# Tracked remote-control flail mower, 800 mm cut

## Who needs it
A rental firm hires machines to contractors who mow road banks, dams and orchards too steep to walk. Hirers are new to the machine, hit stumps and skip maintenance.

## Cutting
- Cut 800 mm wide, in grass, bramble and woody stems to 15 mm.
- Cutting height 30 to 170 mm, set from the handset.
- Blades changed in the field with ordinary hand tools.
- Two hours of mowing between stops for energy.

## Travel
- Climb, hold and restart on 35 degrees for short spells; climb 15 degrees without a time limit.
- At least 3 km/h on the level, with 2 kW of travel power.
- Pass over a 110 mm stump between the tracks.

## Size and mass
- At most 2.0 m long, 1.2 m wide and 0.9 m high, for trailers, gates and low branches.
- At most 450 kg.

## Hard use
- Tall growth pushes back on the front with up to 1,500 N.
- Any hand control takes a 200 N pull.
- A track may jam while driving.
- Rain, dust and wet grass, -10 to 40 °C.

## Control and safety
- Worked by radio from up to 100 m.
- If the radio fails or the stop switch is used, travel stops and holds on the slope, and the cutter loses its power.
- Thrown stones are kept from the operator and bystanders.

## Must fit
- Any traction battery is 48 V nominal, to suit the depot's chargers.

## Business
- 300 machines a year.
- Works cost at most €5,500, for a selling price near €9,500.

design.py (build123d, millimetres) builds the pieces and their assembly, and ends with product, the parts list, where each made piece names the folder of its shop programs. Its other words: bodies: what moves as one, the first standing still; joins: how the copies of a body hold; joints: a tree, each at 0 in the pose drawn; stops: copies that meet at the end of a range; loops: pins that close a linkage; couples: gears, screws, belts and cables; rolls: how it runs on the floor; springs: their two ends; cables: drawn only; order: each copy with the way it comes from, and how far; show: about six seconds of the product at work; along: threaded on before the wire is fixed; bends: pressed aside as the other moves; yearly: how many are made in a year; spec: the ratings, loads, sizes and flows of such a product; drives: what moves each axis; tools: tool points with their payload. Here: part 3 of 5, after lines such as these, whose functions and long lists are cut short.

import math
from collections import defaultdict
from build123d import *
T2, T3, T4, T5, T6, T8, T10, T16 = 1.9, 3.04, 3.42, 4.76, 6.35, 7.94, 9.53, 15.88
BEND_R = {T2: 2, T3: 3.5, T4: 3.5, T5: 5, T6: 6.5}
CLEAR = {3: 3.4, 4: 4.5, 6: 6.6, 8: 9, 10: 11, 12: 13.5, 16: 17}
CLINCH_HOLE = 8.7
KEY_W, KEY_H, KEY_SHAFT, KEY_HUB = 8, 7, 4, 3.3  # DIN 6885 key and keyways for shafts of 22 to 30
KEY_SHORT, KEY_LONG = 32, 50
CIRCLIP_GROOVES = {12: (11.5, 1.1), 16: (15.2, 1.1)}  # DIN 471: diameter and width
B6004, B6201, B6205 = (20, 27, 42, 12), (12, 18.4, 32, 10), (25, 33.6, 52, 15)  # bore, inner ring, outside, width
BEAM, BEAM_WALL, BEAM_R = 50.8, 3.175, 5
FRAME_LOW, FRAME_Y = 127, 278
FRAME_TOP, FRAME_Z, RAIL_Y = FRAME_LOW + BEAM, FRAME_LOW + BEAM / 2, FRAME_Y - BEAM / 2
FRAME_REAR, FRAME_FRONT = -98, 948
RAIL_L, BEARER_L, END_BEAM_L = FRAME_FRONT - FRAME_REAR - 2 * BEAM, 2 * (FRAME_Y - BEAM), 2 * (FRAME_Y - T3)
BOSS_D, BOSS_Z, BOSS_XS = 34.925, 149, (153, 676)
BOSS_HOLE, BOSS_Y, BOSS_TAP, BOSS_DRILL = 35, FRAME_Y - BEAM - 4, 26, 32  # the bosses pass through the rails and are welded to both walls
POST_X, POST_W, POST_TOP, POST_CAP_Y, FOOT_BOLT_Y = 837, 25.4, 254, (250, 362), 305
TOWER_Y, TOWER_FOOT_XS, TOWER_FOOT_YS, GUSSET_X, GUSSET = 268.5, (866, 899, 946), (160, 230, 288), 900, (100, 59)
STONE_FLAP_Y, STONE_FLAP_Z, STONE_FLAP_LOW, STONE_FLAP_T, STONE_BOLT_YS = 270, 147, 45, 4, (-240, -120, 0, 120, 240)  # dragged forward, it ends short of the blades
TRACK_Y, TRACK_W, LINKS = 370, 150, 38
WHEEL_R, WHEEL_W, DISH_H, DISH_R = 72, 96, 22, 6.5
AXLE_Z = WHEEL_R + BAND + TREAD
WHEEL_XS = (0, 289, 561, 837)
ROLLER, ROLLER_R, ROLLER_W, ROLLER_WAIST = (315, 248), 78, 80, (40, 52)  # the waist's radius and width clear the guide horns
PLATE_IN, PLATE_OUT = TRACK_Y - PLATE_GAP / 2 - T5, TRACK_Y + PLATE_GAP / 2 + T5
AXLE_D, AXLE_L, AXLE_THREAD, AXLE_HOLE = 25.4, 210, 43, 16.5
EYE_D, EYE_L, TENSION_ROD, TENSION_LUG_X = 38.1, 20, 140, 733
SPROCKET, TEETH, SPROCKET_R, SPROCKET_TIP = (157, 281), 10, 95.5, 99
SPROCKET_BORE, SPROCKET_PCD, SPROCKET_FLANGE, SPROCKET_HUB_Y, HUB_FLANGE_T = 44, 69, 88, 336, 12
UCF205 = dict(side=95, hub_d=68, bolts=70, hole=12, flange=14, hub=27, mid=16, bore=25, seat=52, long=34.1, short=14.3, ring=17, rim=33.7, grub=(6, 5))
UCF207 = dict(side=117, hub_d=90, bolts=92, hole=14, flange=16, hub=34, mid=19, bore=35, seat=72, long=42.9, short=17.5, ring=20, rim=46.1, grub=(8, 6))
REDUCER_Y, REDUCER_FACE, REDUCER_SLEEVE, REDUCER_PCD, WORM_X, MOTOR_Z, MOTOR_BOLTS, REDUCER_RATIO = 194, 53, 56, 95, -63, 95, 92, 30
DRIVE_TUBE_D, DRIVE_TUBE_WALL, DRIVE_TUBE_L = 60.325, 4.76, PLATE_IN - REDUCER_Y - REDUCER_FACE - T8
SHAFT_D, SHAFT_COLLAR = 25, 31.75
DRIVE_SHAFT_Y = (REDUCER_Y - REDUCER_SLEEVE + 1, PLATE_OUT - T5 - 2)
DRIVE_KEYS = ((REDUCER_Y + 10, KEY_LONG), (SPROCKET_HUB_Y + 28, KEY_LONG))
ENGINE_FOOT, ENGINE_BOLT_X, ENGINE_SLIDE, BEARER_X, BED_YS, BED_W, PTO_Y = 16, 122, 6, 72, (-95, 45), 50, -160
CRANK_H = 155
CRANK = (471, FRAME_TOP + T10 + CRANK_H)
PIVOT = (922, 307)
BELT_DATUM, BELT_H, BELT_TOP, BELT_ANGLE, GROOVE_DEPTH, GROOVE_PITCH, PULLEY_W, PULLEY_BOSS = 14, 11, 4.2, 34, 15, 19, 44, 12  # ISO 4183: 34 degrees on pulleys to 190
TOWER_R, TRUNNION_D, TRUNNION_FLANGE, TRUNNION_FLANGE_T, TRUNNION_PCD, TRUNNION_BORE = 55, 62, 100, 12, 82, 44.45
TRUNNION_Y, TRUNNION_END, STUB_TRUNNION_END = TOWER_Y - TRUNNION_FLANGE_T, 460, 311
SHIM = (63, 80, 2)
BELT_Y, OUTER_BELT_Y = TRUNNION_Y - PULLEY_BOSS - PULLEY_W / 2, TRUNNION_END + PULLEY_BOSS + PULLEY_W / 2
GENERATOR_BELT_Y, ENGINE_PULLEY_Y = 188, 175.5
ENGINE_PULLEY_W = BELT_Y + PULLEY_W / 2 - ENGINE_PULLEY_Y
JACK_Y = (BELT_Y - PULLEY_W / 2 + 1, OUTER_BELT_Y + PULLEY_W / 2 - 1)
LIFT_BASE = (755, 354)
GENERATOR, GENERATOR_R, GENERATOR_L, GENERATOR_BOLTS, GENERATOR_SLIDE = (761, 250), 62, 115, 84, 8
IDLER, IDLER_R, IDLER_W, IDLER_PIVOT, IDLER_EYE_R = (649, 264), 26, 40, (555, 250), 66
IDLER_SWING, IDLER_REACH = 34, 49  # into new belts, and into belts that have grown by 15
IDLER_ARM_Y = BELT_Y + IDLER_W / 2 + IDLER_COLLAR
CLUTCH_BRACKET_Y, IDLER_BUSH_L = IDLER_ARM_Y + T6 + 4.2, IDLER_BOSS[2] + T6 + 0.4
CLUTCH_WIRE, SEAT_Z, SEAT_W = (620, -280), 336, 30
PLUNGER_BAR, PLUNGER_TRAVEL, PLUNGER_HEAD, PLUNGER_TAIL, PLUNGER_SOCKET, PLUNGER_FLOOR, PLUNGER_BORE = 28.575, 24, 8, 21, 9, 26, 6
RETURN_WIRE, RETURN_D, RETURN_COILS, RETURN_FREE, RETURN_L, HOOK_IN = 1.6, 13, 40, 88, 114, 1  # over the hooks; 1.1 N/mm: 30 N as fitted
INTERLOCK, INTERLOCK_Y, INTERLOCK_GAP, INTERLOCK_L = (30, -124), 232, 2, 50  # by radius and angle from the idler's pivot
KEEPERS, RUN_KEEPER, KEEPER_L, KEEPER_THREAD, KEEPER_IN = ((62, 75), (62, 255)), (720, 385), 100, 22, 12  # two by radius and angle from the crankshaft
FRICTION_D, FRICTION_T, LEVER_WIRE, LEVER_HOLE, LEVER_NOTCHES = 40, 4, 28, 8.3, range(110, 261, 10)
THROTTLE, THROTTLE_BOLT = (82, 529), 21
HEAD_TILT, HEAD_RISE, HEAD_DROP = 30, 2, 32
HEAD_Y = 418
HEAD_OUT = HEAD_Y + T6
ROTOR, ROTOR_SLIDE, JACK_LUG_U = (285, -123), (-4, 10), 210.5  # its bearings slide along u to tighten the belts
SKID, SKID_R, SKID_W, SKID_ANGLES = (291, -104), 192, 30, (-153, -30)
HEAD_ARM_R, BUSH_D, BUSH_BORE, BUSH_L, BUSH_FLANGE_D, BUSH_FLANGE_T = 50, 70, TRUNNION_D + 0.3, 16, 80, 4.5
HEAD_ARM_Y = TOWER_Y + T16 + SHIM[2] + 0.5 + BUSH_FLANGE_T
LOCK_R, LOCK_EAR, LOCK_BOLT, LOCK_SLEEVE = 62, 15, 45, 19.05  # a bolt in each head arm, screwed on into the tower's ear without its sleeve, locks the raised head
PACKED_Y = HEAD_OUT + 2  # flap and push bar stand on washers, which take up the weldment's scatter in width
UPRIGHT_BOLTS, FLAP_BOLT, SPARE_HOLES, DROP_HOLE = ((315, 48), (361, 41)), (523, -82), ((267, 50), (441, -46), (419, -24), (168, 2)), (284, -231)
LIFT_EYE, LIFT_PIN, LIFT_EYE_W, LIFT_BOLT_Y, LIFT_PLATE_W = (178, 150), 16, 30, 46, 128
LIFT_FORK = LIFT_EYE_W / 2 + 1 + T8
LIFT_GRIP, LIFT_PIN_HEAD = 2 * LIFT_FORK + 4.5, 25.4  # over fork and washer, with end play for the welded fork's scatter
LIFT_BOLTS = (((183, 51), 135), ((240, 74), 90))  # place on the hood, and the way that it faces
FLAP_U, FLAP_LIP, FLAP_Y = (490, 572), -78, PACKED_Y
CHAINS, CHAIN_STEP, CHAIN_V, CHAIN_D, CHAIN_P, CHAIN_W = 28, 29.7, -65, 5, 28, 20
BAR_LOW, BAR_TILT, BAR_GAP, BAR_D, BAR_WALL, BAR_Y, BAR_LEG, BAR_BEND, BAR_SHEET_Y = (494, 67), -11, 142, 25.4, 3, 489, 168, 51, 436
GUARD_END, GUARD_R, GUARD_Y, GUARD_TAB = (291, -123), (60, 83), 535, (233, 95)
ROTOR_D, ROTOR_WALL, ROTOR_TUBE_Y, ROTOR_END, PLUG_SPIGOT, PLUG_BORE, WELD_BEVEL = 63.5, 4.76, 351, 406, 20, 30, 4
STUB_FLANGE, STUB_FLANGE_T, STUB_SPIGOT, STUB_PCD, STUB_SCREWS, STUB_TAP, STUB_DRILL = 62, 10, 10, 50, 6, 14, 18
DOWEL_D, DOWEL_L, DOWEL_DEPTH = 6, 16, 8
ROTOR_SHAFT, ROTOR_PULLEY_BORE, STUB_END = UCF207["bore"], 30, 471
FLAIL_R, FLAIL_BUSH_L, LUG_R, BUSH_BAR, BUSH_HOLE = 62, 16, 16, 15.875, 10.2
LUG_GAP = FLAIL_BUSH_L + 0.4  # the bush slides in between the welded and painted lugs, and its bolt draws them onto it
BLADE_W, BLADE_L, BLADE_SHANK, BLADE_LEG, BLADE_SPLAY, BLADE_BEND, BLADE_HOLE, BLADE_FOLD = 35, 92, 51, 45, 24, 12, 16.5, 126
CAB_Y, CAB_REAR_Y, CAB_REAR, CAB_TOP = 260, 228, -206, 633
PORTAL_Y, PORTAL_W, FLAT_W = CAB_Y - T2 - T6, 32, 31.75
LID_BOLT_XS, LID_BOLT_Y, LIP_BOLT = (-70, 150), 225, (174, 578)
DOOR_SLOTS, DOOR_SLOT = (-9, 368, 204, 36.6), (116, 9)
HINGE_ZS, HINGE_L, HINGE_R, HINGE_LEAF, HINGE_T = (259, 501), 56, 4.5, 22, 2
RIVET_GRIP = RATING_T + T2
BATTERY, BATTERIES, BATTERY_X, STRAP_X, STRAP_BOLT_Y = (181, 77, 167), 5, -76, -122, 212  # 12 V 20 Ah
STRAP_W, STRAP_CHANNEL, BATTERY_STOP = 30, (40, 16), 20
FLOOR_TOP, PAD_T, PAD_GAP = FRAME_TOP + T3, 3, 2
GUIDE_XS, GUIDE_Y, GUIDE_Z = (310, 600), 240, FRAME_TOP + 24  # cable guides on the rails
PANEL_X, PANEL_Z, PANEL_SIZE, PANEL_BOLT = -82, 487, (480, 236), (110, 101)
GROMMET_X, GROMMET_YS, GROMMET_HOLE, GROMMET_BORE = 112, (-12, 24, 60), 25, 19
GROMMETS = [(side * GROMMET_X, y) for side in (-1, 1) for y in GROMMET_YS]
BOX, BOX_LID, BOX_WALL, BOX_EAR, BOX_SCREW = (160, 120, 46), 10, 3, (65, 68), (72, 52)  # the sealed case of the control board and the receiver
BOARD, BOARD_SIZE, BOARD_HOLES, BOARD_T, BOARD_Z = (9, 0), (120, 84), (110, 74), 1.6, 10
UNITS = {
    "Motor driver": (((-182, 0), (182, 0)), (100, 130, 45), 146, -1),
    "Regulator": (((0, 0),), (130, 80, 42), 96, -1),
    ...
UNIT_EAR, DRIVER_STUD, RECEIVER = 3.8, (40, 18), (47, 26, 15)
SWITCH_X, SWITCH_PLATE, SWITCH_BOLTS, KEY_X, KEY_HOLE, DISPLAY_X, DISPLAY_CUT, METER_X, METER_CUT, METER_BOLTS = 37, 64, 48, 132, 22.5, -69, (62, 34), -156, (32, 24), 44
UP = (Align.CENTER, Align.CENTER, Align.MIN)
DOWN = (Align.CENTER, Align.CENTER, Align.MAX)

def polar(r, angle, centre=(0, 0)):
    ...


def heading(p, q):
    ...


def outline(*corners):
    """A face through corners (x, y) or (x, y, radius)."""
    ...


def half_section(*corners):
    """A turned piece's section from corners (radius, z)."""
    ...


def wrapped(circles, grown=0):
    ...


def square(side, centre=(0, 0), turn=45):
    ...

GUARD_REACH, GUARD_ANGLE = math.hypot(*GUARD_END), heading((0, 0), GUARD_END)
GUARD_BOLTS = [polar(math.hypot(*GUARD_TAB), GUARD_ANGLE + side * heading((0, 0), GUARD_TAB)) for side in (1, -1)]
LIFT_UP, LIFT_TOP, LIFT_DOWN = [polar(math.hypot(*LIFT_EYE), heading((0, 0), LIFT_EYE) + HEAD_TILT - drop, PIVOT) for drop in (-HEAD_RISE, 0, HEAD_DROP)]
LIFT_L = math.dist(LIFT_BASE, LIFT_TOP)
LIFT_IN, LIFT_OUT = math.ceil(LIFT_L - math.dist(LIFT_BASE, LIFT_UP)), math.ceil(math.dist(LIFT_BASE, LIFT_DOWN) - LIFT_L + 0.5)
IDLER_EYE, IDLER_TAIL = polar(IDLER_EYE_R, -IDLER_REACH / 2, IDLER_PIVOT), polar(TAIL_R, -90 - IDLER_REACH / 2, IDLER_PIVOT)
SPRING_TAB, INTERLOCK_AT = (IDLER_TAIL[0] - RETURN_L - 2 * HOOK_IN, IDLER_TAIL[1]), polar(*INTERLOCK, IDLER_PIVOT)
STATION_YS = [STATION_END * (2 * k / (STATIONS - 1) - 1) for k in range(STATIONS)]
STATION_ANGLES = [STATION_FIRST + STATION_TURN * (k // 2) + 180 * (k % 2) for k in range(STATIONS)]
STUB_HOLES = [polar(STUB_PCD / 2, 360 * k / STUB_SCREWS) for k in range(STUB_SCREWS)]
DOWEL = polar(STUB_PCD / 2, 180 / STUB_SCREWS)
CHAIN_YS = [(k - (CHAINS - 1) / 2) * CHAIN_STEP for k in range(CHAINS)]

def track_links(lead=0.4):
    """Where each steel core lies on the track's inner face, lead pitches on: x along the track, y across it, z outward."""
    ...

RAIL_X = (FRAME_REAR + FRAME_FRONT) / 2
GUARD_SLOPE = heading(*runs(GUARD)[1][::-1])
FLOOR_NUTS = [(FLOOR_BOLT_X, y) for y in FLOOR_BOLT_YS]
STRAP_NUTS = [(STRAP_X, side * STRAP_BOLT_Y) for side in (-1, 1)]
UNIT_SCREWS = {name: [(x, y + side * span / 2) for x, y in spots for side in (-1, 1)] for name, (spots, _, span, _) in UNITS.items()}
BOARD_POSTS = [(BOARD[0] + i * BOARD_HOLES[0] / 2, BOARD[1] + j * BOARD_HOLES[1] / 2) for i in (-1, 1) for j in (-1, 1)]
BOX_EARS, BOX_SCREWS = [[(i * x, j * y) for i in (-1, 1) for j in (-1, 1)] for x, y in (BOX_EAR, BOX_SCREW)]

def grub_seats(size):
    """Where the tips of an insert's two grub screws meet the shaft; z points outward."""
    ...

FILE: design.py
def make_display():
    """A panel meter that snaps in by a sprung finger at each end."""
    length, width = DISPLAY_CUT[0] - 0.4, DISPLAY_CUT[1] - 0.4
    with BuildPart() as display:
        Box(length + 5, width + 5, 2.5, align=UP)
        Box(length - 6, width, 20, align=DOWN)
        for side in (-1, 1):
            finger = [(length / 2 - 1.2, 0), (length / 2, 0), (length / 2, -T2), (length / 2 + 0.7, -T2), (length / 2 - 0.4, -9), (length / 2 - 1.2, -9)]
            extrude(Plane.XZ * outline(*[(side * x, z) for x, z in finger]), 5, both=True)
    return display.part


def make_hour_meter():
    with BuildPart() as meter:
        with BuildSketch():
            RectangleRounded(METER_BOLTS + 10, METER_CUT[1] + 6, 8)
            with GridLocations(METER_BOLTS, 0, 2, 1):
                Circle(CLEAR[3] / 2, mode=Mode.SUBTRACT)
        extrude(amount=3)
        Box(METER_CUT[0] + 2, METER_CUT[1] + 2, 7, align=UP)
        Box(METER_CUT[0] - 0.5, METER_CUT[1] - 0.5, 30, align=DOWN)
    return meter.part


def make_handset():
    with BuildPart() as handset:
        extrude(Plane.XZ * outline((-90, 0, 6), (94, 0, 6), (94, 24, 6), (66, 54, 12), (-20, 52, 20), (-94, 38, 8)), 66, both=True)
        for side in (-1, 1):
            with Locations((-10, side * 66, 25)):  # the grips
                Box(140, 32, 38)
        fillet(handset.edges().group_by(Axis.Y)[0] + handset.edges().group_by(Axis.Y)[-1], 10)
        with Locations(Pos(-52, -82, 20) * Rot(90, 0, 0)):  # the charging socket
            Cylinder(4, 12, mode=Mode.SUBTRACT)
        with Locations((8, -48, 50), (8, 48, 50)):  # the sticks
            Cylinder(17, 5, align=UP)
            Cylinder(3.5, 22, align=UP)
        with Locations(*[(50, y, 50) for y in (-52, -14, 14, 52)]):  # the switches
            Cylinder(2, 14, align=UP)
    return handset.part


def make_throttle_body():
    with BuildPart() as body:
        with BuildSketch():
            add(wrapped([(0, -THROTTLE_BOLT, 8), (0, THROTTLE_BOLT, 8)]))
            with GridLocations(0, 2 * THROTTLE_BOLT, 1, 2):
                Circle(CLEAR[6] / 2, mode=Mode.SUBTRACT)
        extrude(amount=3)
        extrude(wrapped([(0, 0, 13), (28, 11, 5)]), 20, dir=(0, 0, 1))
        Cylinder(4, 26, align=UP)
        with Locations((0, 0, 24.1)):
            Cylinder(6, 3, align=UP)
    return body.part


def make_throttle_lever():
    with BuildPart() as lever:
        with BuildSketch(Plane.XY.offset(20)):
            Circle(13)
            add(wrapped([(-8, 2, 4.5), (-19, 58, 4)]))
            Circle(4.05, mode=Mode.SUBTRACT)
        extrude(amount=4)
    return lever.part


ADJUSTER_L = 22


def make_cable_adjuster():
    with BuildPart() as adjuster:
        Cylinder(3, ADJUSTER_L, align=DOWN)
        with BuildSketch():
            RegularPolygon(4, 6, major_radius=False)
        extrude(amount=18)
        Hole(1.2)
    return adjuster.part


def make_star_knob():
    with BuildPart() as knob:
        Cylinder(11, 38, align=UP)
        with BuildSketch(Plane.XY.offset(13)):
            Circle(14)
            with PolarLocations(14, 6):
                Circle(6)
        extrude(amount=13)
        Cylinder(8 / 2, 14, align=UP, mode=Mode.SUBTRACT)
    return knob.part


def hinge_half(side, lift, knuckles):
    """A leaf toward y times side, with its seat lift beyond the knuckle."""
    step = HINGE_L / 5
    with BuildPart() as half:
        with Locations((HINGE_R + lift - HINGE_T / 2, side * (HINGE_R + 0.3 + HINGE_LEAF) / 2, 0)):
            Box(HINGE_T, HINGE_LEAF - HINGE_R - 0.3, HINGE_L)
        with Locations(*[(0, 0, k * step) for k in knuckles]):
            Cylinder(HINGE_R, step - 0.2)
            with Locations(((HINGE_R + lift) / 2, side * (HINGE_R / 2 + 1.5), 0)):
                Box(HINGE_R + lift, HINGE_R + 1, step - 0.2)
        if side > 0:
            Cylinder(2, HINGE_L - 0.2)
        else:
            Hole(2.05)
    return half.part


def make_hinge_wall_leaf():
    return hinge_half(1, T2, (-2, 0, 2))


def make_hinge_door_leaf():
    return hinge_half(-1, 0, (-1, 1))


def make_door_mesh():
    holes = [Pos(0, (row - 2.5) * DOOR_SLOTS[3]) * spot * Wire.make_rect(3.8, 3.8) for row in range(6) for spot in GridLocations(5, 5, 23, 2)]
    with BuildPart() as mesh:
        extrude(Face(Wire.make_rect(DOOR_SLOT[0] + 20, 5 * DOOR_SLOTS[3] + 30), holes), 1, dir=(0, 0, 1))
    return mesh.part


def make_grommet():
    bore, neck, rim = GROMMET_BORE / 2, GROMMET_HOLE / 2, GROMMET_HOLE / 2 + 3
    with BuildPart() as grommet:
        revolve(half_section((bore, 2), (rim, 2), (rim, 0), (neck, 0), (neck, -T5), (neck + 1.2, -T5), (neck - 0.5, -T5 - 3), (bore, -T5 - 3)), Axis.Z)
    return grommet.part


def make_strap_pad():
    """Lines the strap's top and legs; z = 0 is the strap's underside."""
    half, leg = BATTERIES * BATTERY[1] / 2 + PAD_GAP, -BATTERY[2] / 2
    corners = [(half - PAD_T, -PAD_T), (half - PAD_T, leg), (half, leg), (half, 0, BEND_R[T2])]
    with BuildPart() as pad:
        extrude(Plane.YZ * outline(*corners, *[(-y, *rest) for y, *rest in corners[::-1]]), 25 / 2, both=True)
    return pad.part


def make_tube_plug():
    with BuildPart() as plug:
        Cylinder(BAR_D / 2, 2, align=UP)
        chamfer(plug.edges().sort_by(Axis.Z)[-1], 1)
        Cylinder(BAR_D / 2 - BAR_WALL - 2, 13, align=DOWN)
        with Locations(*[(0, 0, -depth) for depth in (4, 7.5, 11)]):  # the ribs, as squeezed
            Cylinder(BAR_D / 2 - BAR_WALL + 0.03, 1)
    return plug.part

def make_friction_washer():
    return ring(LEVER_HOLE, FRICTION_D, FRICTION_T)


# ---------------------------------------------------------------- Standard parts

HEX = {3: (5.5, 2, 2.4, 4), 6: (10, 4, 5.2, 7), 8: (13, 5.3, 6.8, 9.2), 10: (16, 6.4, 8.4, 11.4), 12: (18, 7.5, 10.8, 14.4), 16: (24, 10, 14.8, 19.6)}  # flats, head, nut, locknut
FLANGE_HEAD = {6: (10, 6.6, 14.2, 1.1), 8: (13, 8.1, 18, 1.2), 10: (15, 9.2, 22.3, 1.5), 16: (21, 14.4, 35, 2.4)}  # DIN 6921: flats, height, flange, its edge
WASHER = {6: (6.4, 12, 1.6), 8: (8.4, 16, 1.6), 10: (10.5, 20, 2), 12: (13, 24, 2.5), 16: (17, 30, 3)}


def hexagon(flats):
    with BuildSketch() as sketch:
        RegularPolygon(flats / 2, 6, major_radius=False)
    return sketch.sketch


def make_hex_bolt(d, length):
    with BuildPart() as bolt:
        extrude(hexagon(HEX[d][0]), HEX[d][1])
        Cylinder(d / 2, length, align=DOWN)
    return bolt.part


def make_keeper():
    return make_hex_bolt(8, KEEPER_L)


def make_flange_bolt(d, length):
    flats, height, flange, edge = FLANGE_HEAD[d]
    with BuildPart() as bolt:
        extrude(hexagon(flats), height)
        Cylinder(flange / 2, edge, align=UP)
        Cylinder(d / 2, length, align=DOWN)
    return bolt.part


def make_cap_screw(d, length):
    head, socket = {6: (10, 5), 8: (13, 6), 10: (16, 8)}[d]
    with BuildPart() as screw:
        Cylinder(head / 2, d, align=UP)
        extrude(Pos(0, 0, d) * hexagon(socket), -0.55 * d, mode=Mode.SUBTRACT)
        Cylinder(d / 2, length, align=DOWN)
    return screw.part


def make_pan_screw(d, length):
    head, height = {3: (5.6, 2.4), 4: (8, 3.1)}[d]
    with BuildPart() as screw:
        Cylinder(head / 2, height, align=UP)
        chamfer(screw.edges().sort_by(Axis.Z)[-1], height / 3)
        Cylinder(d / 2, length, align=DOWN)
    return screw.part


def make_nut(d, locking=False, thin=False):
    flats, _, height, over_all = HEX[d]
    with BuildPart() as nut:
        extrude(hexagon(flats), d / 2 if thin else height)
        if locking:
            with Locations((0, 0, height)):
                Cone(0.47 * flats, 0.4 * flats, over_all - height, align=UP)
        Hole(d / 2)
    return nut.part


def make_flange_nut(d):
    """DIN 6923: as high as its thread is wide, with the flats and the flange of the bolt."""
    flats, _, flange, edge = FLANGE_HEAD[d]
    with BuildPart() as nut:
        extrude(hexagon(flats), d)
        Cylinder(flange / 2, edge, align=UP)
        Hole(d / 2)
    return nut.part


def make_cap_nut():
    with BuildPart() as nut:
        extrude(hexagon(HEX[8][0]), 6)
        Cylinder(6.25, 13.7, align=UP)
        fillet(nut.edges().sort_by(Axis.Z)[-1], 4.5)
        Cylinder(8 / 2, 11, align=UP, mode=Mode.SUBTRACT)
    return nut.part


def make_fine_nut():
    with BuildPart() as nut:
        extrude(hexagon(HEX[12][0]), 6)
        Hole(12 / 2)
    return nut.part


def make_rivet():
    with BuildPart() as rivet:
        Cylinder(3 / 2, RIVET_GRIP, align=DOWN)
        with Locations(Pos(), Pos(0, 0, -RIVET_GRIP) * Rot(180, 0, 0)):
            add(revolve(half_section((0, 0), (2.6, 0), (2, 1.05), (1, 1.65), (0, 1.8)), Axis.Z, mode=Mode.PRIVATE))
    return rivet.part


def ring(bore, outside, height):
    with BuildPart() as part:
        Cylinder(outside / 2, height, align=UP)
        Hole(bore / 2)
    return part.part


def make_washer(d):
    return ring(*WASHER[d])


def make_inner_ring(size):
    return ring(size[0], size[1], size[3])


def make_outer_ring(size):
    return ring(size[1] + 0.1, size[2], size[3])


def make_clinch_nut():
    with BuildPart() as nut:
        Cylinder(11 / 2, 4, align=UP)
        Cylinder(CLINCH_HOLE / 2, 0.9, align=DOWN)
        Hole(6 / 2)
    return nut.part


def make_key(length):
    with BuildPart() as key:
        with BuildSketch():
            SlotOverall(length, KEY_W)
        extrude(amount=KEY_H)
        chamfer(key.edges().filter_by(Plane.XY), 0.3)
    return key.part


def make_grub_screw(d, length):
    with BuildPart() as screw:
        Cylinder(d / 2, length, align=DOWN)
        chamfer(screw.edges().sort_by(Axis.Z)[0], 0.6)
        extrude(hexagon(d / 2), -0.39 * length, mode=Mode.SUBTRACT)
    return screw.part


def make_rod():
    with BuildPart() as rod:
        Cylinder(10 / 2, TENSION_ROD, align=DOWN)
    return rod.part


def make_dowel():
    with BuildPart() as pin:
        Cylinder(DOWEL_D / 2, DOWEL_L, align=UP)
        chamfer(pin.edges().filter_by(GeomType.CIRCLE), 0.6)
    return pin.part


def make_shim():
    return ring(*SHIM)


def make_circlip(d):
    groove = CIRCLIP_GROOVES[d][0] / 2
    with BuildPart() as clip:
        with BuildSketch():
            Circle(groove + 2.2)
            Circle(groove, mode=Mode.SUBTRACT)
            Rectangle(d, 2, align=(Align.MIN, Align.CENTER), mode=Mode.SUBTRACT)
        extrude(amount=1)
    return clip.part


DISC_SPRING_T, DISC_SPRING_H = 0.9, 1  # pressed from 1.25


def make_disc_spring():
    with BuildPart() as disc:
        revolve(half_section((8, 0), (8, DISC_SPRING_T), (4.1, DISC_SPRING_H), (4.1, DISC_SPRING_H - DISC_SPRING_T)), Axis.Z)
    return disc.part


# ---------------------------------------------------------------- Where each copy sits, what joins it, and when it goes on

places, bodies, joins, joints, couples, order = defaultdict(list), {"frame": []}, [], [], [], []
X, Y, Z = Vector(1, 0, 0), Vector(0, 1, 0), Vector(0, 0, 1)
SIDES = {-1: "right", 1: "left"}
HEAD = Pos(PIVOT[0], 0, PIVOT[1]) * Rot(0, -HEAD_TILT, 0)
HEAD_DOWN = Vector(0, 0, -400).rotate(Axis.Y, -HEAD_TILT)
ROTOR_AT = polar(math.hypot(*ROTOR), heading((0, 0), ROTOR) + HEAD_TILT, PIVOT)


def across(spot, y, way=-1, turn=0):
    """At spot (x, z), with the piece's z along y times way, and its x turned from forward toward up."""
    return Plane((spot[0], y, spot[1]), x_dir=(math.cos(math.radians(turn)), 0, math.sin(math.radians(turn))), z_dir=(0, way, 0)).location


def upright(side, y, t, spot=(0, 0), turn=0):
    """For a plate that is drawn as seen from the right, with its inner face y from the middle."""
    return across(spot, -y if side < 0 else y + t, -1, turn)


def facing(point, way):
    return Plane(point, z_dir=way).location


def axis_of(place, local=(0, 0, 1)):
    return (place * Pos(*local)).position - place.position


def put(piece, place, body="frame"):
    places[piece].append(place)
    copy = f"{piece}-{len(places[piece])}"
    bodies.setdefault(body, []).append(copy)
    return copy


def step(steps, copies, way=None, travel=80, **more):
    steps.append({"put": list(copies), **({"from": [round(v, 5) for v in way], "travel": travel} if way is not None else {}), **more})


def fit(steps, piece, spots, body="frame", way=None, travel=80, then=()):
    """Puts copies on in one step, along their own z unless a way is given; then holds the further moves of the way out."""
    copies, way = [put(piece, spot, body) for spot in spots], axis_of(spots[0]) if way is None else way
    if then:
        step(steps, copies, path=[[round(v, 3) for v in move] for move in (way * travel, *then)])
    else:
        step(steps, copies, way if steps else None, travel)
    return copies


def fit_one(steps, piece, spot, body="frame", way=None, travel=80):
    return fit(steps, piece, [spot], body, way, travel)[0]


def fit_group(steps, name, inner, way=None, travel=80, **more):
    steps.append({"group": name, "steps": inner})
    step(steps, ["@" + name], way, travel, **more)


def join(kind, copy, *others):
    joins.extend([copy, other, kind] for other in others)


def hinge(name, spot, y, on="frame", **more):
    joints.append({"name": name, "type": "hinge", "on": on, "moves": name, "at": [spot[0], y, spot[1]], "axis": [0, 1, 0], **more})


def fit_bearing(steps, size, place, inner_body, outer_body, way):
    rings = put(f"Bearing {size} inner ring", place, inner_body), put(f"Bearing {size} outer ring", place, outer_body)
    step(steps, rings, way, 120)
    return rings


def fit_flange_unit(steps, name, size, place, body, turning):
    step(steps, [put(f"{name} housing", place, body), put(f"{name} outer ring", place, body), put(f"{name} inner ring", place, turning)], axis_of(place), 120)
    for seat in grub_seats(size):
        fit(steps, "Grub screw M{}x{}".format(*size["grub"]), [place * seat * Pos(0, 0, size["grub"][1])], turning, travel=10, then=[axis_of(place) * 60])


def fit_key(steps, length, place, d, body):
    fit(steps, f"Key 8x7x{length}", [place * Pos(d / 2 - KEY_SHAFT, 0, 0) * Rot(0, 90, 0)], body, travel=20)


def fit_keeper(steps, seat):
    """A bolt's plain shank lies across the belts; a nut locks its thread."""
    fit(steps, "Nut M8", [seat], travel=10, then=[axis_of(seat, (0, 1, 0)) * 10])
    fit(steps, "Belt keeper", [seat * Pos(0, 0, KEEPER_L - KEEPER_IN)], travel=KEEPER_IN + 10)


def fit_wheel(steps, body, middle, way, travel, roller=False):
    """A ground wheel or a top roller, built up with its axle; gives what the track runs on."""
    unit, ends = [], [middle, middle * Rot(180, 0, 0)]
    hub = fit_one(unit, "Top roller" if roller else "Wheel hub", middle, body)
    dishes = [] if roller else [fit_one(unit, "Wheel dish", end * Pos(0, 0, WHEEL_W / 2 - DISH_H), body) for end in ends]
    join("weld", hub, *dishes)  # three stitches each, between the dishes, where the wall is thick and clear of the seats
    fit(unit, "Axle", [middle], travel=200)
    for end in ends:
        _, outer = fit_bearing(unit, "6004", end * Pos(0, 0, WHEEL_W / 2 - B6004[3]), "frame", body, axis_of(end))
        join("press", outer, hub)
        fit(unit, "Axle spacer", [end * Pos(0, 0, WHEEL_W / 2)])
    fit_group(steps, body, unit, way, travel)
    hinge(body, (middle.position.X, middle.position.Z), middle.position.Y)
    return hub if roller else dishes[0]


def fit_end_bolt(steps, place, body, bolt="Hex bolt M10x25"):
    fit(steps, "End washer", [place], body, travel=20)
    fit(steps, bolt, [place * Pos(0, 0, T5)], body, travel=30)


# Flange bolts are serrated, nuts have a nylon ring or a second nut, and the other screws are set with threadlocker.

# The frame, MIG welded in a fixture
frame = []
bearer_xs = (CRANK[0] - BEARER_X, CRANK[0] + BEARER_X, LIFT_BASE[0])
rails = fit(frame, "Rail", [Pos(RAIL_X, side * RAIL_Y, FRAME_Z) for side in SIDES])
beams = fit(frame, "End beam", [Pos(x, 0, FRAME_Z) * Rot(0, 0, 90) for x in (FRAME_REAR + BEAM / 2, FRAME_FRONT - BEAM / 2)], way=Z)
bearers = fit(frame, "Bearer", [Pos(x, 0, FRAME_Z) * Rot(0, 0, 90) for x in bearer_xs], way=Z)
for rail in rails:
    join("weld", rail, *beams, *bearers)
for bed in fit(frame, "Engine bed", [Pos(CRANK[0], y, FRAME_TOP) for y in BED_YS]):
    join("weld", bed, *bearers[:2])
portals, guides = [], []
for (side, _), rail in zip(SIDES.items(), rails):
    for cap, beam in zip(fit(frame, "Beam cap", [across((x, FRAME_Z), side * END_BEAM_L / 2, side) for x in (FRAME_REAR + BEAM / 2, FRAME_FRONT - BEAM / 2)]), beams):
        join("weld", cap, beam)
    join("weld", rail, *fit(frame, "Frame boss", [across((x, BOSS_Z), side * BOSS_Y, side) for x in BOSS_XS]))
    foot = fit_one(frame, "Tower foot", Pos(0, 0, FRAME_TOP + T8 * (side < 0)) * Rot(90 - 90 * side, 0, 0), way=Z)
    tower = fit_one(frame, "Tower", upright(side, TOWER_Y, T16, PIVOT), way=Z)
    gusset = fit_one(frame, "Tower gusset", Plane((GUSSET_X + T10 * (side > 0), side * TOWER_Y, FRAME_TOP + T8), x_dir=Y * -side, z_dir=X * -side).location, way=Z)
    join("weld", foot, rail, beams[1], tower, gusset)
    join("weld", tower, gusset)
    post = fit_one(frame, "Post", Pos(POST_X, side * (FRAME_Y - POST_W / 2), (FRAME_TOP + POST_TOP) / 2) * Plane((0, 0, 0), x_dir=Z, z_dir=Y * side).location, way=Z)
    join("weld", post, rail, fit_one(frame, "Post cap", Pos(POST_X, side * FOOT_BOLT_Y, POST_TOP) * Rot(0, 0, 90 - side * 90)))
    join("weld", bearers[2], fit_one(frame, "Lift lug", upright(side, LIFT_EYE_W / 2 + 1, T8, LIFT_BASE), way=Z))
    portals.append(fit_one(frame, "Cabinet portal", upright(side, PORTAL_Y, T6), way=Z))
    join("weld", portals[-1], rail, beams[0])
    spots = [Plane((x, side * GUIDE_Y, GUIDE_Z), x_dir=Y * side, z_dir=X * side).location for x in GUIDE_XS[:1 + (side > 0)]]
    guides += zip(fit(frame, "Cable guide", spots, way=Z), spots)
    join("weld", rail, *[guide for guide, _ in guides[-len(spots):]])
join("weld", bearers[2], fit_one(frame, "Generator plate", across(GENERATOR, PTO_Y), way=Z))
flap_at = lambda out: Plane((FRAME_FRONT + out, 0, STONE_FLAP_Z), x_dir=Y, z_dir=X).location
join("weld", beams[1], fit_one(frame, "Flap bar", flap_at(0)))
clutch_bracket = fit_one(frame, "Clutch bracket", across(IDLER_PIVOT, -CLUTCH_BRACKET_Y), way=Z)
spring_seat = fit_one(frame, "Spring seat", Pos(*CLUTCH_WIRE, SEAT_Z), way=-Y, travel=30)
join("weld", clutch_bracket, rails[0], spring_seat)
return_y = -IDLER_ARM_Y - T6 / 2
join("weld", rails[0], fit_one(frame, "Spring tab", across(SPRING_TAB, return_y + T5 / 2), way=Z), fit_one(frame, "Switch tab", across(INTERLOCK_AT, -INTERLOCK_Y), way=Z))
unit = []
floor = fit_one(unit, "Cabinet floor", Pos(0, 0, FRAME_TOP))
join("press", floor, *fit(unit, "Clinch nut M6", [Pos(*spot, FLOOR_TOP) for spot in FLOOR_NUTS], travel=20))
join("press", floor, *fit(unit, "Clinch nut M6", [facing((*spot, FRAME_TOP), -Z) for spot in STRAP_NUTS], travel=20))
fit_group(frame, "cabinet floor", unit, Z)
join("weld", floor, beams[0], fit_one(frame, "Battery stop", Plane((BATTERY_X - BATTERY[0] / 2 - 0.3, 0, FLOOR_TOP + BATTERY_STOP / 2), x_dir=-Y, z_dir=-X).location, way=Z))
bars = fit(frame, "Panel bar", [Plane((PANEL_X + T5, 0, PANEL_Z + up * PANEL_BOLT[1]), x_dir=Y, z_dir=X).location for up in (-1, 1)], way=-X)
bars += fit(frame, "Lid bar", [Pos(x, 0, CAB_TOP - T2 - T6) * Rot(0, 0, 90) for x in LID_BOLT_XS])
for portal in portals:
    join("weld", portal, *bars)
fit_group(order, "frame weldment", frame)
fit(order, "Stone flap", [flap_at(T6)])
fit(order, "Flap strip", [flap_at(T6 + STONE_FLAP_T)])
fit(order, "Flange bolt M6x12", [flap_at(T6 + STONE_FLAP_T + T3) * Pos(y, 0, 0) for y in STONE_BOLT_YS], travel=20)
for guide, spot in guides:
    join("snap", guide, fit_one(order, "Grommet", spot * Pos(0, 0, T5), travel=12))
# The interlock sees the idler arm's tail only while the clutch is let out
interlock = across(INTERLOCK_AT, INTERLOCK_GAP - IDLER_ARM_Y)
fit(order, "Start interlock", [interlock], way=Y, travel=30, then=[Z * 100])
fit(order, "Thin nut M12x1", [across(INTERLOCK_AT, -INTERLOCK_Y, 1)], travel=45)
fit(order, "Thin nut M12x1", [across(INTERLOCK_AT, -INTERLOCK_Y - T5)], travel=10, then=[Z * 100])

# The track units
links = track_links()
top_link = min(links, key=lambda link: math.dist((link.position.X, link.position.Y), polar(SPROCKET_R, 110, SPROCKET)))
SPROCKET_TURN = heading(SPROCKET, (top_link.position.X, top_link.position.Y)) + 180 / TEETH
drives = []
for side, hand in SIDES.items():
    out, sprocket_body, motor_body = Y * side, f"{hand} sprocket", f"{hand} motor"
    plates = (PLATE_IN, PLATE_OUT - T5)

    def fit_tension_lug(steps, plate, y, way):
        lug = Plane((TENSION_LUG_X, side * y, AXLE_Z), x_dir=Z * (side * way), z_dir=X * -1).location
        join("weld", plate, fit_one(steps, "Tension lug", lug * Pos(0, 0, -T8 / 2), way=out * way, travel=30))

    unit = []
    inner_plate = fit_one(unit, f"{hand.title()} inner plate", upright(side, plates[0], T5))
    fit_tension_lug(unit, inner_plate, PLATE_IN, -1)
    join("weld", inner_plate, *fit(unit, "Doubler", [across((x, BOSS_Z), side * PLATE_IN, -side) for x in BOSS_XS]))
    tube = fit_one(unit, "Drive tube", across(SPROCKET, side * PLATE_IN, -side))
    join("weld", tube, inner_plate, fit_one(unit, "Reducer flange", across(SPROCKET, side * (PLATE_IN - DRIVE_TUBE_L), -side)))
    fit_group(order, f"{hand} inner plate", unit, out, 120)
    fit(order, "Flange bolt M16x30", [across((x, BOSS_Z), side * (PLATE_IN + T5), side) for x in BOSS_XS])

    unit, reducer, shaft_at = [], Pos(SPROCKET[0], side * REDUCER_Y, SPROCKET[1]), lambda y: across(SPROCKET, side * y, side, SPROCKET_TURN)
    motor = reducer * Pos(WORM_X, 0, MOTOR_Z)
    wheel, worm = put("Reducer wheel", shaft_at(REDUCER_Y), sprocket_body), put("Reducer worm", motor, motor_body)
    step(unit, [put("Reducer case", reducer), wheel, worm])
    motor_parts = [put("Motor case", motor), put("Motor rotor", motor, motor_body)]
    step(unit, motor_parts, Z)
    fit(unit, "Cap screw M8x20", [motor * Pos(*spot, 10) for spot in square(MOTOR_BOLTS)], travel=30)
    fit_group(order, f"{hand} gearmotor", unit, path=[[0, -side * (REDUCER_Y - 70), 0], [260, 0, 20], [0, 0, 500]])
    fit(order, "Flange bolt M8x20", [across(spot, side * (REDUCER_Y + REDUCER_FACE + T8), side) for spot in square(REDUCER_PCD / math.sqrt(2), SPROCKET, 0)])

    unit = []
    fit(unit, "Sprocket shaft", [shaft_at(DRIVE_SHAFT_Y[0])], sprocket_body)
    for y, length in DRIVE_KEYS:
        fit_key(unit, length, shaft_at(y), SHAFT_D, sprocket_body)
    fit(unit, "Sprocket hub", [shaft_at(SPROCKET_HUB_Y)], sprocket_body, travel=100)
    sprocket = fit_one(unit, "Sprocket", shaft_at(TRACK_Y - T10 / 2), sprocket_body)
    fit(unit, "Flange bolt M8x20", [shaft_at(TRACK_Y + T10 / 2) * Pos(*spot) for spot in square(SPROCKET_PCD / math.sqrt(2))], sprocket_body)
    fit_wheel(unit, f"{hand} top roller", across(ROLLER, side * TRACK_Y, side), X, 100, roller=True)  # it straddles the teeth, so both are pushed home together
    fit_group(order, f"{hand} sprocket shaft", unit, out, 320)
    fit_end_bolt(order, across(SPROCKET, side * (REDUCER_Y - REDUCER_SLEEVE), -side), sprocket_body)
    hinge(sprocket_body, SPROCKET, side * TRACK_Y)
    joints.append({"name": motor_body, "type": "hinge", "on": "frame", "moves": motor_body, "at": list(motor.position), "axis": [0, 0, 1]})
    couples.append({"follows": motor_body, "drive": sprocket_body, "ratio": REDUCER_RATIO, "between": [worm, wheel], "unit": True})
    # The motor turns at 3500 rpm on the regulator's 56 V, which gives 4.2 km/h
    drives.append({"joint": sprocket_body, "by": motor_parts, "rated": 75, "peak": 215, "speed": 700, "brake": True})

    axles = [(x, AXLE_Z) for x in WHEEL_XS]
    wheels = {f"{hand} wheel {k + 1}": spot for k, spot in enumerate(axles)}
    treads = [(body, fit_wheel(order, body, across(spot, side * TRACK_Y, side), out, 200)) for body, spot in wheels.items()]

    unit = []
    outer_plate = fit_one(unit, f"{hand.title()} outer plate", upright(side, plates[1], T5))
    fit_tension_lug(unit, outer_plate, PLATE_OUT, 1)
    fit_flange_unit(unit, "UCF205", UCF205, across(SPROCKET, side * plates[1], -side, 45), "frame", sprocket_body)
    diamond = square(UCF205["bolts"], SPROCKET, 0)
    fit(unit, "Flange bolt M10x35", [across(spot, side * PLATE_OUT, side) for spot in diamond])
    fit(unit, "Locknut M10", [across(spot, side * (plates[1] - UCF205["flange"]), -side, 30 * (k % 2)) for k, spot in enumerate(diamond)], travel=30)
    fit_group(order, f"{hand} outer plate", unit, out, 100)

    for y, way in ((PLATE_OUT, 1), (PLATE_IN, -1)):
        below, clear = [-Z * 150] * (way < 0), [out * way * 40, -Z * 150] * (way < 0)  # the inner ones come from under the frame
        for spots, then in ((axles[:3], below), ([ROLLER], [Z * 600] * (way < 0))):
            fixed = [across(spot, side * y, side * way) for spot in spots]
            fit(order, "Washer M16", fixed, travel=45, then=then)
            fit(order, "Locknut M16", [spot * Pos(0, 0, WASHER[16][2]) for spot in fixed], travel=42, then=then)
        eye = across(axles[3], side * y, side * way)
        on_rod = lambda x, ahead: Plane((x, side * (y + way * EYE_L / 2), AXLE_Z), x_dir=Z, z_dir=X * ahead).location
        fit(order, "Tension eye", [eye], travel=45, then=below)
        fit(order, "Locknut M16", [eye * Pos(0, 0, EYE_L)], travel=25, then=below)
        fit(order, "Nut M10", [on_rod(TENSION_LUG_X + T8 / 2, 1)], way=out * way, travel=40, then=below)
        fit(order, "Tension rod", [on_rod(WHEEL_XS[-1] - AXLE_HOLE / 2 - 0.5, 1)], way=-X, travel=105, then=clear)
        fit(order, "Nut M10", [on_rod(TENSION_LUG_X - T8 / 2, -1)], travel=45, then=clear)
    track = put("Track", across((0, 0), side * TRACK_Y))
    step(order, [track], in_place="wound")  # endless: it is levered over the wheels with the front axle drawn back
    couples += [{"follows": body, "drive": sprocket_body, "between": [tread, sprocket], "belt": track} for body, tread in treads]

# Engine and generator
engine = Pos(CRANK[0], 0, CRANK[1])
crank_at = lambda y: across(CRANK, -y, -1, 90)
engine_parts = [put("Engine crankcase", engine), put("Engine crankshaft", crank_at(0), "crankshaft")]
step(order, engine_parts + [put(f"Engine {part}", engine) for part in ("cowl", "tank", "silencer", "air cleaner", "starter")], Z, 600)
for y in BED_YS[::-1]:
    fit(order, "Flange bolt M10x45", [engine * Pos(side * ENGINE_BOLT_X, y, ENGINE_FOOT - CRANK_H) for side in SIDES], travel=48, then=[Y * (-215 - y), Z * 600])
under_bed = [facing((CRANK[0] + side * ENGINE_BOLT_X, y, FRAME_TOP), -Z) for side in SIDES for y in BED_YS]
fit(order, "Washer M10", under_bed)
fit(order, "Locknut M10", [spot * Pos(0, 0, WASHER[10][2]) for spot in under_bed])
fit_key(order, KEY_LONG, crank_at(ENGINE_PULLEY_Y + ENGINE_PULLEY_W / 2), SHAFT_D, "crankshaft")
fit(order, "Engine pulley", [crank_at(ENGINE_PULLEY_Y)], "crankshaft", travel=72)
fit_end_bolt(order, crank_at(ENGINE_PULLEY_Y + ENGINE_PULLEY_W), "crankshaft", "Cap screw M10x25")
generator = across(GENERATOR, PTO_Y)
step(order, [put("Generator case", generator), put("Generator rotor", generator, "generator")], path=[[0, 0, 130], [70, 0, 0], [0, 0, 400]])
fit(order, "Flange bolt M8x20", [generator * Pos(*spot, T8) for spot in square(GENERATOR_BOLTS)], travel=58, then=[Z * 600])
hinge("crankshaft", CRANK, PTO_Y)
hinge("generator", GENERATOR, PTO_Y)
couples.append({"follows": "generator", "drive": "crankshaft", "between": ["Generator rotor-1", "Engine pulley-1"], "belt": "Generator belt-1"})
drives.append({"joint": "crankshaft", "by": engine_parts, "rated": 24, "peak": 28, "speed": 20400})

# The head's weldment
head = []
hood = fit_one(head, "Hood", HEAD * across((0, 0), 0), "head")
side_plates, head_arms = [], []
for side in SIDES:
    side_plates.append(fit_one(head, "Side plate", HEAD * upright(side, HEAD_Y, T6), "head", Y * side))
    skid = fit_one(head, "Skid", HEAD * across(SKID, side * (HEAD_Y + SKID_W / 2)), "head", axis_of(HEAD, (0, 0, -1)))
    head_arms.append(fit_one(head, "Head arm", HEAD * upright(side, HEAD_ARM_Y, T10), "head", axis_of(HEAD, (-1, 0, 0)), 160))
    join("weld", side_plates[-1], hood, skid)
    join("weld", head_arms[-1], hood)
guard_at = lambda y: HEAD * across((0, 0), -y, -1, GUARD_ANGLE)
join("weld", side_plates[0], fit_one(head, "Guard back", HEAD * across((0, 0), T3 - HEAD_OUT), "head"))
jack_lug = HEAD * Plane((JACK_LUG_U, -HEAD_OUT, ROTOR[1]), x_dir=-Z, z_dir=-X).location
join("weld", side_plates[0], fit_one(head, "Tension lug", jack_lug, "head", -Y, 30))
join("weld", hood, fit_one(head, "Hood backing", HEAD * across((0, 0), 0), "head", axis_of(HEAD, (0.3, 0, -1)), 300))
for side, arm in zip(SIDES, head_arms):
    join("press", arm, fit_one(head, "Pivot bush", across(PIVOT, side * (HEAD_ARM_Y - BUSH_FLANGE_T), side), "head", Y * -side))
    # For mowing, a sleeve keeps the lock bolt's tip inside the arm
    lock = HEAD * across(polar(LOCK_R, -HEAD_TILT), side * (HEAD_ARM_Y + T10), side)
    fit(head, "Lock sleeve", [lock], "head", travel=20)
    fit(head, "Hex bolt M12x45", [lock * Pos(0, 0, LOCK_BOLT - T10)], "head", travel=50)

unit = []
lift_plate = fit_one(unit, "Lift plate", HEAD * across((0, 0), 0), "head")
join("weld", lift_plate, *fit(unit, "Lift ear", [HEAD * upright(side, LIFT_EYE_W / 2 + 1, T8) for side in SIDES], "head", axis_of(HEAD)))
fit_group(head, "lift bracket", unit, axis_of(HEAD))
for (u, v), way in LIFT_BOLTS:
    seats = [HEAD * facing((u, side * LIFT_BOLT_Y, v), (math.cos(math.radians(way)), 0, math.sin(math.radians(way)))) for side in SIDES]
    fit(head, "Flange bolt M10x30", [seat * Pos(0, 0, T5) for seat in seats], "head", travel=35)
    inside = [seat * Pos(0, 0, -T4 - T6) * Rot(180, 0, 0) for seat in seats]
    fit(head, "Washer M10", inside, "head", travel=30)
    fit(head, "Locknut M10", [seat * Pos(0, 0, WASHER[10][2]) for seat in inside], "head", travel=30)
for side in SIDES:
    seats = [HEAD * across(spot, side * HEAD_Y, -side) for spot in square(UCF207["bolts"], ROTOR)]
    fit(head, "Washer M12", seats, "head", travel=20)
    fit(head, "Hex bolt M12x45", [seat * Pos(0, 0, WASHER[12][2]) for seat in seats], "head", travel=50)

# The push bar
unit, BAR = [], HEAD * Pos(BAR_LOW[0], 0, BAR_LOW[1]) * Rot(0, -BAR_TILT, 0)
uprights = fit(unit, "Push upright", [HEAD * upright(side, PACKED_Y, T6) for side in SIDES], "head")
tubes = [fit_one(unit, "Push tube", BAR * Pos(0, 0, z), "head", axis_of(BAR, way), 60) for z, way in ((0, (1, 0, 0)), (BAR_GAP, (0.6, 0, 0.8)))]
sheet = fit_one(unit, "Push sheet", BAR * Plane((BAR_D / 2, 0, BAR_GAP / 2), x_dir=Y, z_dir=X).location, "head")
for tube in tubes:
    join("weld", tube, *uprights, sheet)
join("weld", fit_one(unit, "Push rib", BAR * across((0, 0), T5 / 2), "head", axis_of(BAR, (-1, 0, 0)), 40), *tubes, sheet)
for tube, z in zip(tubes, (0, BAR_GAP)):
    join("press", tube, *fit(unit, "Tube plug", [BAR * facing((-BAR_LEG, side * BAR_Y, z), -X) for side in SIDES], "head", travel=20))
fit_group(head, "push bar", unit, axis_of(HEAD), 150)
for side in SIDES:
    for spot in UPRIGHT_BOLTS:
        fit(head, "Washer M10", [HEAD * across(spot, side * HEAD_OUT, side)], "head", axis_of(HEAD), 200)
    fit(head, "Flange bolt M10x30", [HEAD * across(spot, side * (PACKED_Y + T6), side) for spot in UPRIGHT_BOLTS], "head", travel=35)
    fit(head, "Locknut M10", [HEAD * across(spot, side * HEAD_Y, -side) for spot in UPRIGHT_BOLTS], "head", travel=20, then=[HEAD_DOWN])

# The rotor is welded, straightened, and faced and bored at both ends. With its stubs, bushes and bolts on, it is balanced to G16 by drilling the plugs;
# the blades are weighed in sets. The stubs come off again to let it into the head
rotor = []
rotor_tube = fit_one(rotor, "Rotor tube", across(ROTOR_AT, 0), "rotor")
rotor_ends = [across(ROTOR_AT, side * ROTOR_END, side) for side in SIDES]
plugs = [fit_one(rotor, "Rotor plug", end, "rotor") for end in rotor_ends]
join("weld", rotor_tube, *plugs)
for y, angle in zip(STATION_YS, STATION_ANGLES):
    lugs = [across(ROTOR_AT, y + offset, -1, angle) for offset in (-LUG_GAP / 2, LUG_GAP / 2 + T6)]
    join("weld", rotor_tube if abs(y) < ROTOR_TUBE_Y else plugs[y > 0], *fit(rotor, "Flail lug", lugs, "rotor", axis_of(lugs[0], (1, 0, 0)), 40))
blade_hinges = {}
for k, (y, angle) in enumerate(zip(STATION_YS, STATION_ANGLES)):
    pin, unit, outward = polar(FLAIL_R, angle, ROTOR_AT), [], math.copysign(1, y)
    swing = max(-BLADE_FOLD, min(BLADE_FOLD, (90 - angle) % 360 - 180))
    fit(unit, "Flail bush", [across(pin, y + FLAIL_BUSH_L / 2)], "rotor")
    names = [f"blade {k + 1}{letter}" for letter in "abc"]
    fit(unit, "Straight blade", [across(pin, y + T5 / 2, -1, angle + swing)], names[1], travel=20)
    for way, name in ((-1, names[0]), (1, names[2])):
        shank = across(pin, y + way * (T5 / 2 + 0.4), way, angle + swing)
        fit(unit, "Bent blade", [shank * Pos(BLADE_SHANK, 0, 0) * Rot(0, -BLADE_SPLAY, 0)], name, Y * way, 20)
    fit_group(rotor, f"flail {k + 1}", unit, axis_of(across(pin, y, -1, angle), (1, 0, 0)), 130)
    inboard = across(pin, y - outward * (LUG_GAP / 2 + T6), -outward)  # each bolt draws out toward the middle, clear of the side plates
    fit(rotor, "Washer M10", [inboard], "rotor", travel=10)
    fit(rotor, "Hex bolt M10x45", [inboard * Pos(0, 0, WASHER[10][2])], "rotor", travel=47)
    fit(rotor, "Locknut M10", [across(pin, y + outward * (LUG_GAP / 2 + T6), outward)], "rotor", travel=15)
    for name, offset in zip(names, (-T5, 0, T5)):
        blade_hinges[name] = (pin, y + offset, swing)
fit_group(head, "rotor", rotor, axis_of(HEAD, (0, 0, -1)), 350)
for side, end, plug, piece in zip(SIDES, rotor_ends, plugs, ("Drive stub", "Idle stub")):
    join("press", plug, fit_one(head, "Dowel 6x16", end * Pos(*DOWEL, -DOWEL_DEPTH), "rotor", travel=40))
    fit(head, piece, [end], "rotor", travel=40)
    fit(head, "Cap screw M6x20", [end * Pos(*spot, STUB_FLANGE_T) for spot in STUB_HOLES], "rotor", travel=40)
    fit_flange_unit(head, "UCF207", UCF207, HEAD * across(ROTOR, side * HEAD_OUT, side, 90 - 90 * side), "head", "rotor")
    fit(head, "Locknut M12", [HEAD * across(spot, side * (HEAD_OUT + UCF207["flange"]), side, 15) for spot in square(UCF207["bolts"], ROTOR)], "head", travel=30)
# A jack screw pushes the driven bearing forward to tighten the belts, and the other is set square to it
on_jack = lambda u, ahead: HEAD * Plane((u, -HEAD_OUT - EYE_L / 2, ROTOR[1]), x_dir=Z, z_dir=X * ahead).location
fit(head, "Nut M10", [on_jack(JACK_LUG_U, 1)], "head", -Y, 40)
fit(head, "Nut M10", [on_jack(JACK_LUG_U - T8, -1)], "head", -Y, 40)
fit(head, "Hex bolt M10x45", [on_jack(ROTOR[0] - UCF207["side"] / 2 - 45, -1)], "head", travel=35, then=[Y * -100])

# Chain flap and curtain
unit = []
fit(unit, "Chain flap", [HEAD * across((0, 0), 0)], "head")
link_top = CHAIN_V + 4 + CHAIN_D / 2
chain_pins = [(HEAD * Pos(FLAP_U[1] + CHAIN_D / 2, y, link_top - CHAIN_P - CHAIN_D)).position for y in CHAIN_YS]
for k, (y, pin) in enumerate(zip(CHAIN_YS, chain_pins)):
    top = put("Chain top link", HEAD * Pos(FLAP_U[1] + CHAIN_D / 2, y, link_top) * Rot(0, 0, 90), "head")
    step(unit, [top, put("Chain tail", Pos(pin), f"chain {k + 1}")], X, 60)
fit(unit, "Flange bolt M8x20", [HEAD * facing((FLAP_U[1] + CHAIN_D, y, CHAIN_V), X) for y in CHAIN_YS], "head", travel=30)
fit(unit, "Locknut M8", [HEAD * facing((FLAP_U[1] - T4, y, CHAIN_V), -X) for y in CHAIN_YS], "head", travel=100)
fit_group(head, "chain curtain", unit, axis_of(HEAD, (1, 0, 0)), 120)
for side in SIDES:
    fit(head, "Washer M10", [HEAD * across(FLAP_BOLT, side * HEAD_OUT, side)], "head", axis_of(HEAD, (0, 0, -1)))
    fit(head, "Flange bolt M10x30", [HEAD * across(FLAP_BOLT, side * (FLAP_Y + T4), side)], "head")
    fit(head, "Locknut M10", [HEAD * across(FLAP_BOLT, side * HEAD_Y, -side)], "head", travel=20, then=[Z * -400])
fit_group(order, "head", head, X, 300)
fit(order, "Shim ring", [across(PIVOT, side * (TOWER_Y + T16), side) for side in SIDES], way=Z, travel=120)

# Trunnions, jackshaft, pulleys and belts
unit, jack_at = [], lambda y, way=-1: across(PIVOT, -y, way, 90)
fit(unit, "Jackshaft trunnion", [across(PIVOT, -TRUNNION_Y)])
jackshaft = fit_one(unit, "Jackshaft", jack_at(JACK_Y[0]), "jackshaft", travel=300)
for y, way in ((TRUNNION_Y, Y), (TRUNNION_END - B6205[3], -Y)):
    inner, _ = fit_bearing(unit, "6205", jack_at(y), "jackshaft", "frame", way)
    join("press", inner, jackshaft)
fit_group(order, "jackshaft", unit, Y, 260)
fit(order, "Stub trunnion", [across(PIVOT, TRUNNION_Y, 1)], way=-Y)
for side in SIDES:
    fit(order, "Cap screw M8x25", [across(spot, side * TRUNNION_Y, -side) for spot in square(TRUNNION_PCD / math.sqrt(2), PIVOT)], travel=30)

for y, way in ((BELT_Y + PULLEY_W / 2, 1), (OUTER_BELT_Y - PULLEY_W / 2, -1)):
    fit_key(order, KEY_SHORT, jack_at(y - way * PULLEY_W / 2), SHAFT_D, "jackshaft")
    fit(order, "Jackshaft pulley", [jack_at(y, way)], "jackshaft", travel=62)
    fit_end_bolt(order, jack_at(y, way) * Pos(0, 0, PULLEY_W), "jackshaft")
rotor_at = lambda y: rotor_ends[0] * Pos(0, 0, y - ROTOR_END)
fit_key(order, KEY_SHORT, rotor_at(OUTER_BELT_Y), ROTOR_PULLEY_BORE, "rotor")
fit(order, "Rotor pulley", [rotor_at(OUTER_BELT_Y - PULLEY_W / 2)], "rotor")
fit_end_bolt(order, rotor_at(OUTER_BELT_Y + PULLEY_W / 2), "rotor")
# The belts are endless, and are laid over their pulleys with the rotor slid back
step(order, [put("Rotor belt", HEAD * across((0, 0), side * GROOVE_PITCH / 2 - OUTER_BELT_Y), "head") for side in SIDES], in_place="wound")
hinge("jackshaft", PIVOT, -TRUNNION_END)
hinge("head", PIVOT, 0, range=[-HEAD_RISE, HEAD_DROP])
hinge("rotor", ROTOR_AT, 0, "head")
# The jackshaft follows the engine only while the clutch lever is pulled back, and the idler then turns with the belts
couples.append({"follows": "jackshaft", "drive": "crankshaft", "between": ["Jackshaft pulley-1", "Engine pulley-1"], "belt": "Engine belt-1"})
couples.append({"follows": "rotor", "drive": "jackshaft", "between": ["Rotor pulley-1", "Jackshaft pulley-2"], "belt": "Rotor belt-1"})
for name, (pin, y, _) in blade_hinges.items():
    hinge(name, pin, y, "rotor", slack=True)
for k, pin in enumerate(chain_pins):
    hinge(f"chain {k + 1}", (pin.X, pin.Z), pin.Y, "head", slack=True)

# The belt guard
unit = []
rim = fit_one(unit, "Guard rim", guard_at(HEAD_OUT), "head")
join("weld", rim, fit_one(unit, "Guard face", guard_at(GUARD_Y - T2), "head"))
for side in (1, -1):
    tab = guard_at(HEAD_OUT) * Pos(GUARD_TAB[0], side * GUARD_TAB[1]) * Rot(0, 0, 90 - side * (90 - GUARD_SLOPE))
    join("weld", rim, fit_one(unit, "Guard tab", tab, "head", axis_of(tab, (0, 1, 0)), 30))
fit_group(order, "belt guard", unit, -Y, 130)
fit(order, "Flange bolt M8x12", [HEAD * across(spot, -HEAD_OUT - T3) for spot in GUARD_BOLTS], "head", travel=30)

# The lift cylinder
LIFT_ANGLE = heading(LIFT_BASE, LIFT_TOP)
cylinder = Pos(LIFT_BASE[0], 0, LIFT_BASE[1]) * Rot(0, 90 - LIFT_ANGLE, 0)
lift_parts = [put("Lift barrel", cylinder, "lift barrel"), put("Lift rod", cylinder * Pos(0, 0, LIFT_L), "lift rod")]
step(order, lift_parts, path=[[-10, 0, 55], [10, 0, 60], [0, 0, 400]])
for spot, body, ear in ((LIFT_BASE, "frame", "Lift lug-2"), (LIFT_TOP, "head", "Lift ear-2")):
    pin = fit_one(order, "Lift pin", across(spot, -LIFT_FORK), body, travel=62)
    join("glue", ear, fit_one(order, "Washer M16", across(spot, LIFT_FORK, 1), body, travel=20))  # so that it isn't lost when the pin is drawn
    join("snap", pin, fit_one(order, "Circlip 16", across(spot, LIFT_GRIP - LIFT_FORK + 0.05, 1), body, travel=10))
hinge("lift barrel", LIFT_BASE, 0, range=[-2, 21])
joints.append({"name": "lift rod", "type": "slide", "on": "lift barrel", "moves": "lift rod", "at": [LIFT_TOP[0], 0, LIFT_TOP[1]], "axis": list(axis_of(cylinder)), "range": [-LIFT_IN, LIFT_OUT]})
drives.append({"joint": "head", "by": lift_parts, "rated": 450, "peak": 450, "speed": 6, "brake": True})

# The clutch: the idler rises 50 mm into the belts' slack run, and the spring under the cable's sheath follows them as they bed in
unit, on_arm = [], lambda spot: across(spot, -IDLER_ARM_Y)
idler_arm = fit_one(unit, "Idler arm", on_arm(IDLER_PIVOT), "idler arm")
idler_pin = fit_one(unit, "Idler pin", on_arm(IDLER), "idler arm", Y)
join("weld", idler_arm, idler_pin, fit_one(unit, "Idler boss", across(IDLER_PIVOT, -IDLER_ARM_Y, 1), "idler arm"), fit_one(unit, "Idler cable pin", on_arm(IDLER_EYE), "idler arm"))
bearings, middle = [], across(IDLER, -BELT_Y)
roller = fit_one(bearings, "Idler roller", middle, "idler roller")
for end in (middle, middle * Rot(180, 0, 0)):
    _, outer = fit_bearing(bearings, "6201", end * Pos(0, 0, IDLER_W / 2 - B6201[3]), "idler arm", "idler roller", axis_of(end))
    join("press", outer, roller)
fit_group(unit, "idler roller", bearings, Y)
join("snap", idler_pin, fit_one(unit, "Circlip 12", across(IDLER, IDLER_W / 2 + 0.05 - BELT_Y, 1), "idler arm", travel=10))
*idler_washers, idler_bush = [across(IDLER_PIVOT, k * WASHER[10][2] - CLUTCH_BRACKET_Y, 1) for k in range(3)]
fit(unit, "Idler bush", [idler_bush])
fit_group(order, "idler", unit, path=[[0, 0, 60], [0, 31, 0], [0, 0, 600]])
for spot in idler_washers:
    fit(order, "Washer M10", [spot], way=Z, travel=600)
fit(order, "Flange bolt M10x50", [idler_bush * Pos(0, 0, IDLER_BUSH_L)], travel=50.5, then=[Z * 600])
fit(order, "Locknut M10", [across(IDLER_PIVOT, -CLUTCH_BRACKET_Y - T6)], travel=17, then=[Z * 600])
return_at = Plane((SPRING_TAB[0] + HOOK_IN, return_y, SPRING_TAB[1]), x_dir=Y, z_dir=X).location
return_spring = put("Return spring", return_at)
step(order, [return_spring], in_place="threaded")
# Endless belts, laid over their pulleys while they are slack
step(order, [put("Generator belt", across((0, 0), -GENERATOR_BELT_Y))], in_place="wound")
engine_belts = [put("Engine belt", across((0, 0), -BELT_Y + side * GROOVE_PITCH / 2)) for side in SIDES]
step(order, engine_belts, in_place="wound")
for spot in KEEPERS:
    fit_keeper(order, across(polar(*spot, CRANK), PTO_Y, -1, spot[1] - 90))
fit_keeper(order, across(RUN_KEEPER, -CLUTCH_BRACKET_Y, 1, 180))
on_seat = Pos(*CLUTCH_WIRE, SEAT_Z + T6)
clutch_spring = fit_one(order, "Clutch spring", on_seat)
plunger = fit_one(order, "Cable plunger", on_seat, "cable plunger", travel=200)
plunger_nut, = fit(order, "Locknut M10", [facing((*CLUTCH_WIRE, SEAT_Z), -Z)], "cable plunger", travel=24, then=[Y * -300])
hinge("idler arm", IDLER_PIVOT, -IDLER_ARM_Y, range=[-IDLER_REACH, 0])
hinge("idler roller", IDLER, -BELT_Y, "idler arm")
joints.append({"name": "cable plunger", "type": "slide", "on": "frame", "moves": "cable plunger", "at": list(on_seat.position), "axis": [0, 0, -1], "range": [0, PLUNGER_TRAVEL]})

# Batteries and board plate
battery_ys = [(k - (BATTERIES - 1) / 2) * BATTERY[1] for k in range(BATTERIES)]
for y in battery_ys:
    step(order, [put("Battery", Pos(BATTERY_X, y, FLOOR_TOP))], path=[[0, 0, BATTERY_STOP + 0.7], [-260, 0, 0]])
unit = []
strap = fit_one(unit, "Battery strap", Pos(STRAP_X, 0, FLOOR_TOP))
join("glue", strap, fit_one(unit, "Strap pad", Pos(STRAP_X, 0, FLOOR_TOP + BATTERY[2] + PAD_GAP), way=-Z, travel=200))
fit_group(order, "battery strap", unit, Z, 480)
fit(order, "Flange bolt M6x12", [Pos(*spot, FLOOR_TOP + T2) for spot in STRAP_NUTS], travel=20)
PANEL = Plane((PANEL_X, 0, PANEL_Z), x_dir=-Y, z_dir=-X).location
unit = []
board_plate = fit_one(unit, "Board plate", PANEL)
join("snap", board_plate, *fit(unit, "Grommet", [PANEL * Pos(*spot) for spot in GROMMETS], travel=20))
for name, (spots, _, _, face) in UNITS.items():
    seat = lambda spot: PANEL * Pos(*spot, -T5 * (face < 0)) * Rot(0, 180 * (face < 0), 0)
    fit(unit, name, [seat(spot) for spot in spots])
    fit(unit, "Pan screw M4x8", [seat(spot) * Pos(0, 0, UNIT_EAR) for spot in UNIT_SCREWS[name]])
control_box = fit_one(unit, "Control box", PANEL)
fit(unit, "Pan screw M4x8", [PANEL * Pos(*spot, UNIT_EAR) for spot in BOX_EARS])
receiver = PANEL * Plane((BOX_WALL - BOX[0] / 2, 0, BOX_WALL + 1 + RECEIVER[1] / 2), x_dir=Y, z_dir=X).location
join("glue", control_box, fit_one(unit, "Receiver", receiver, way=-X))  # on adhesive tape
fit(unit, "Control board", [PANEL * Pos(*BOARD, BOARD_Z)])
fit(unit, "Pan screw M3x6", [PANEL * Pos(*spot, BOARD_Z + BOARD_T) for spot in BOARD_POSTS])
fit(unit, "Control box lid", [PANEL * Pos(0, 0, BOX[2] + BOX_LID) * Rot(180, 0, 0)], way=-X)
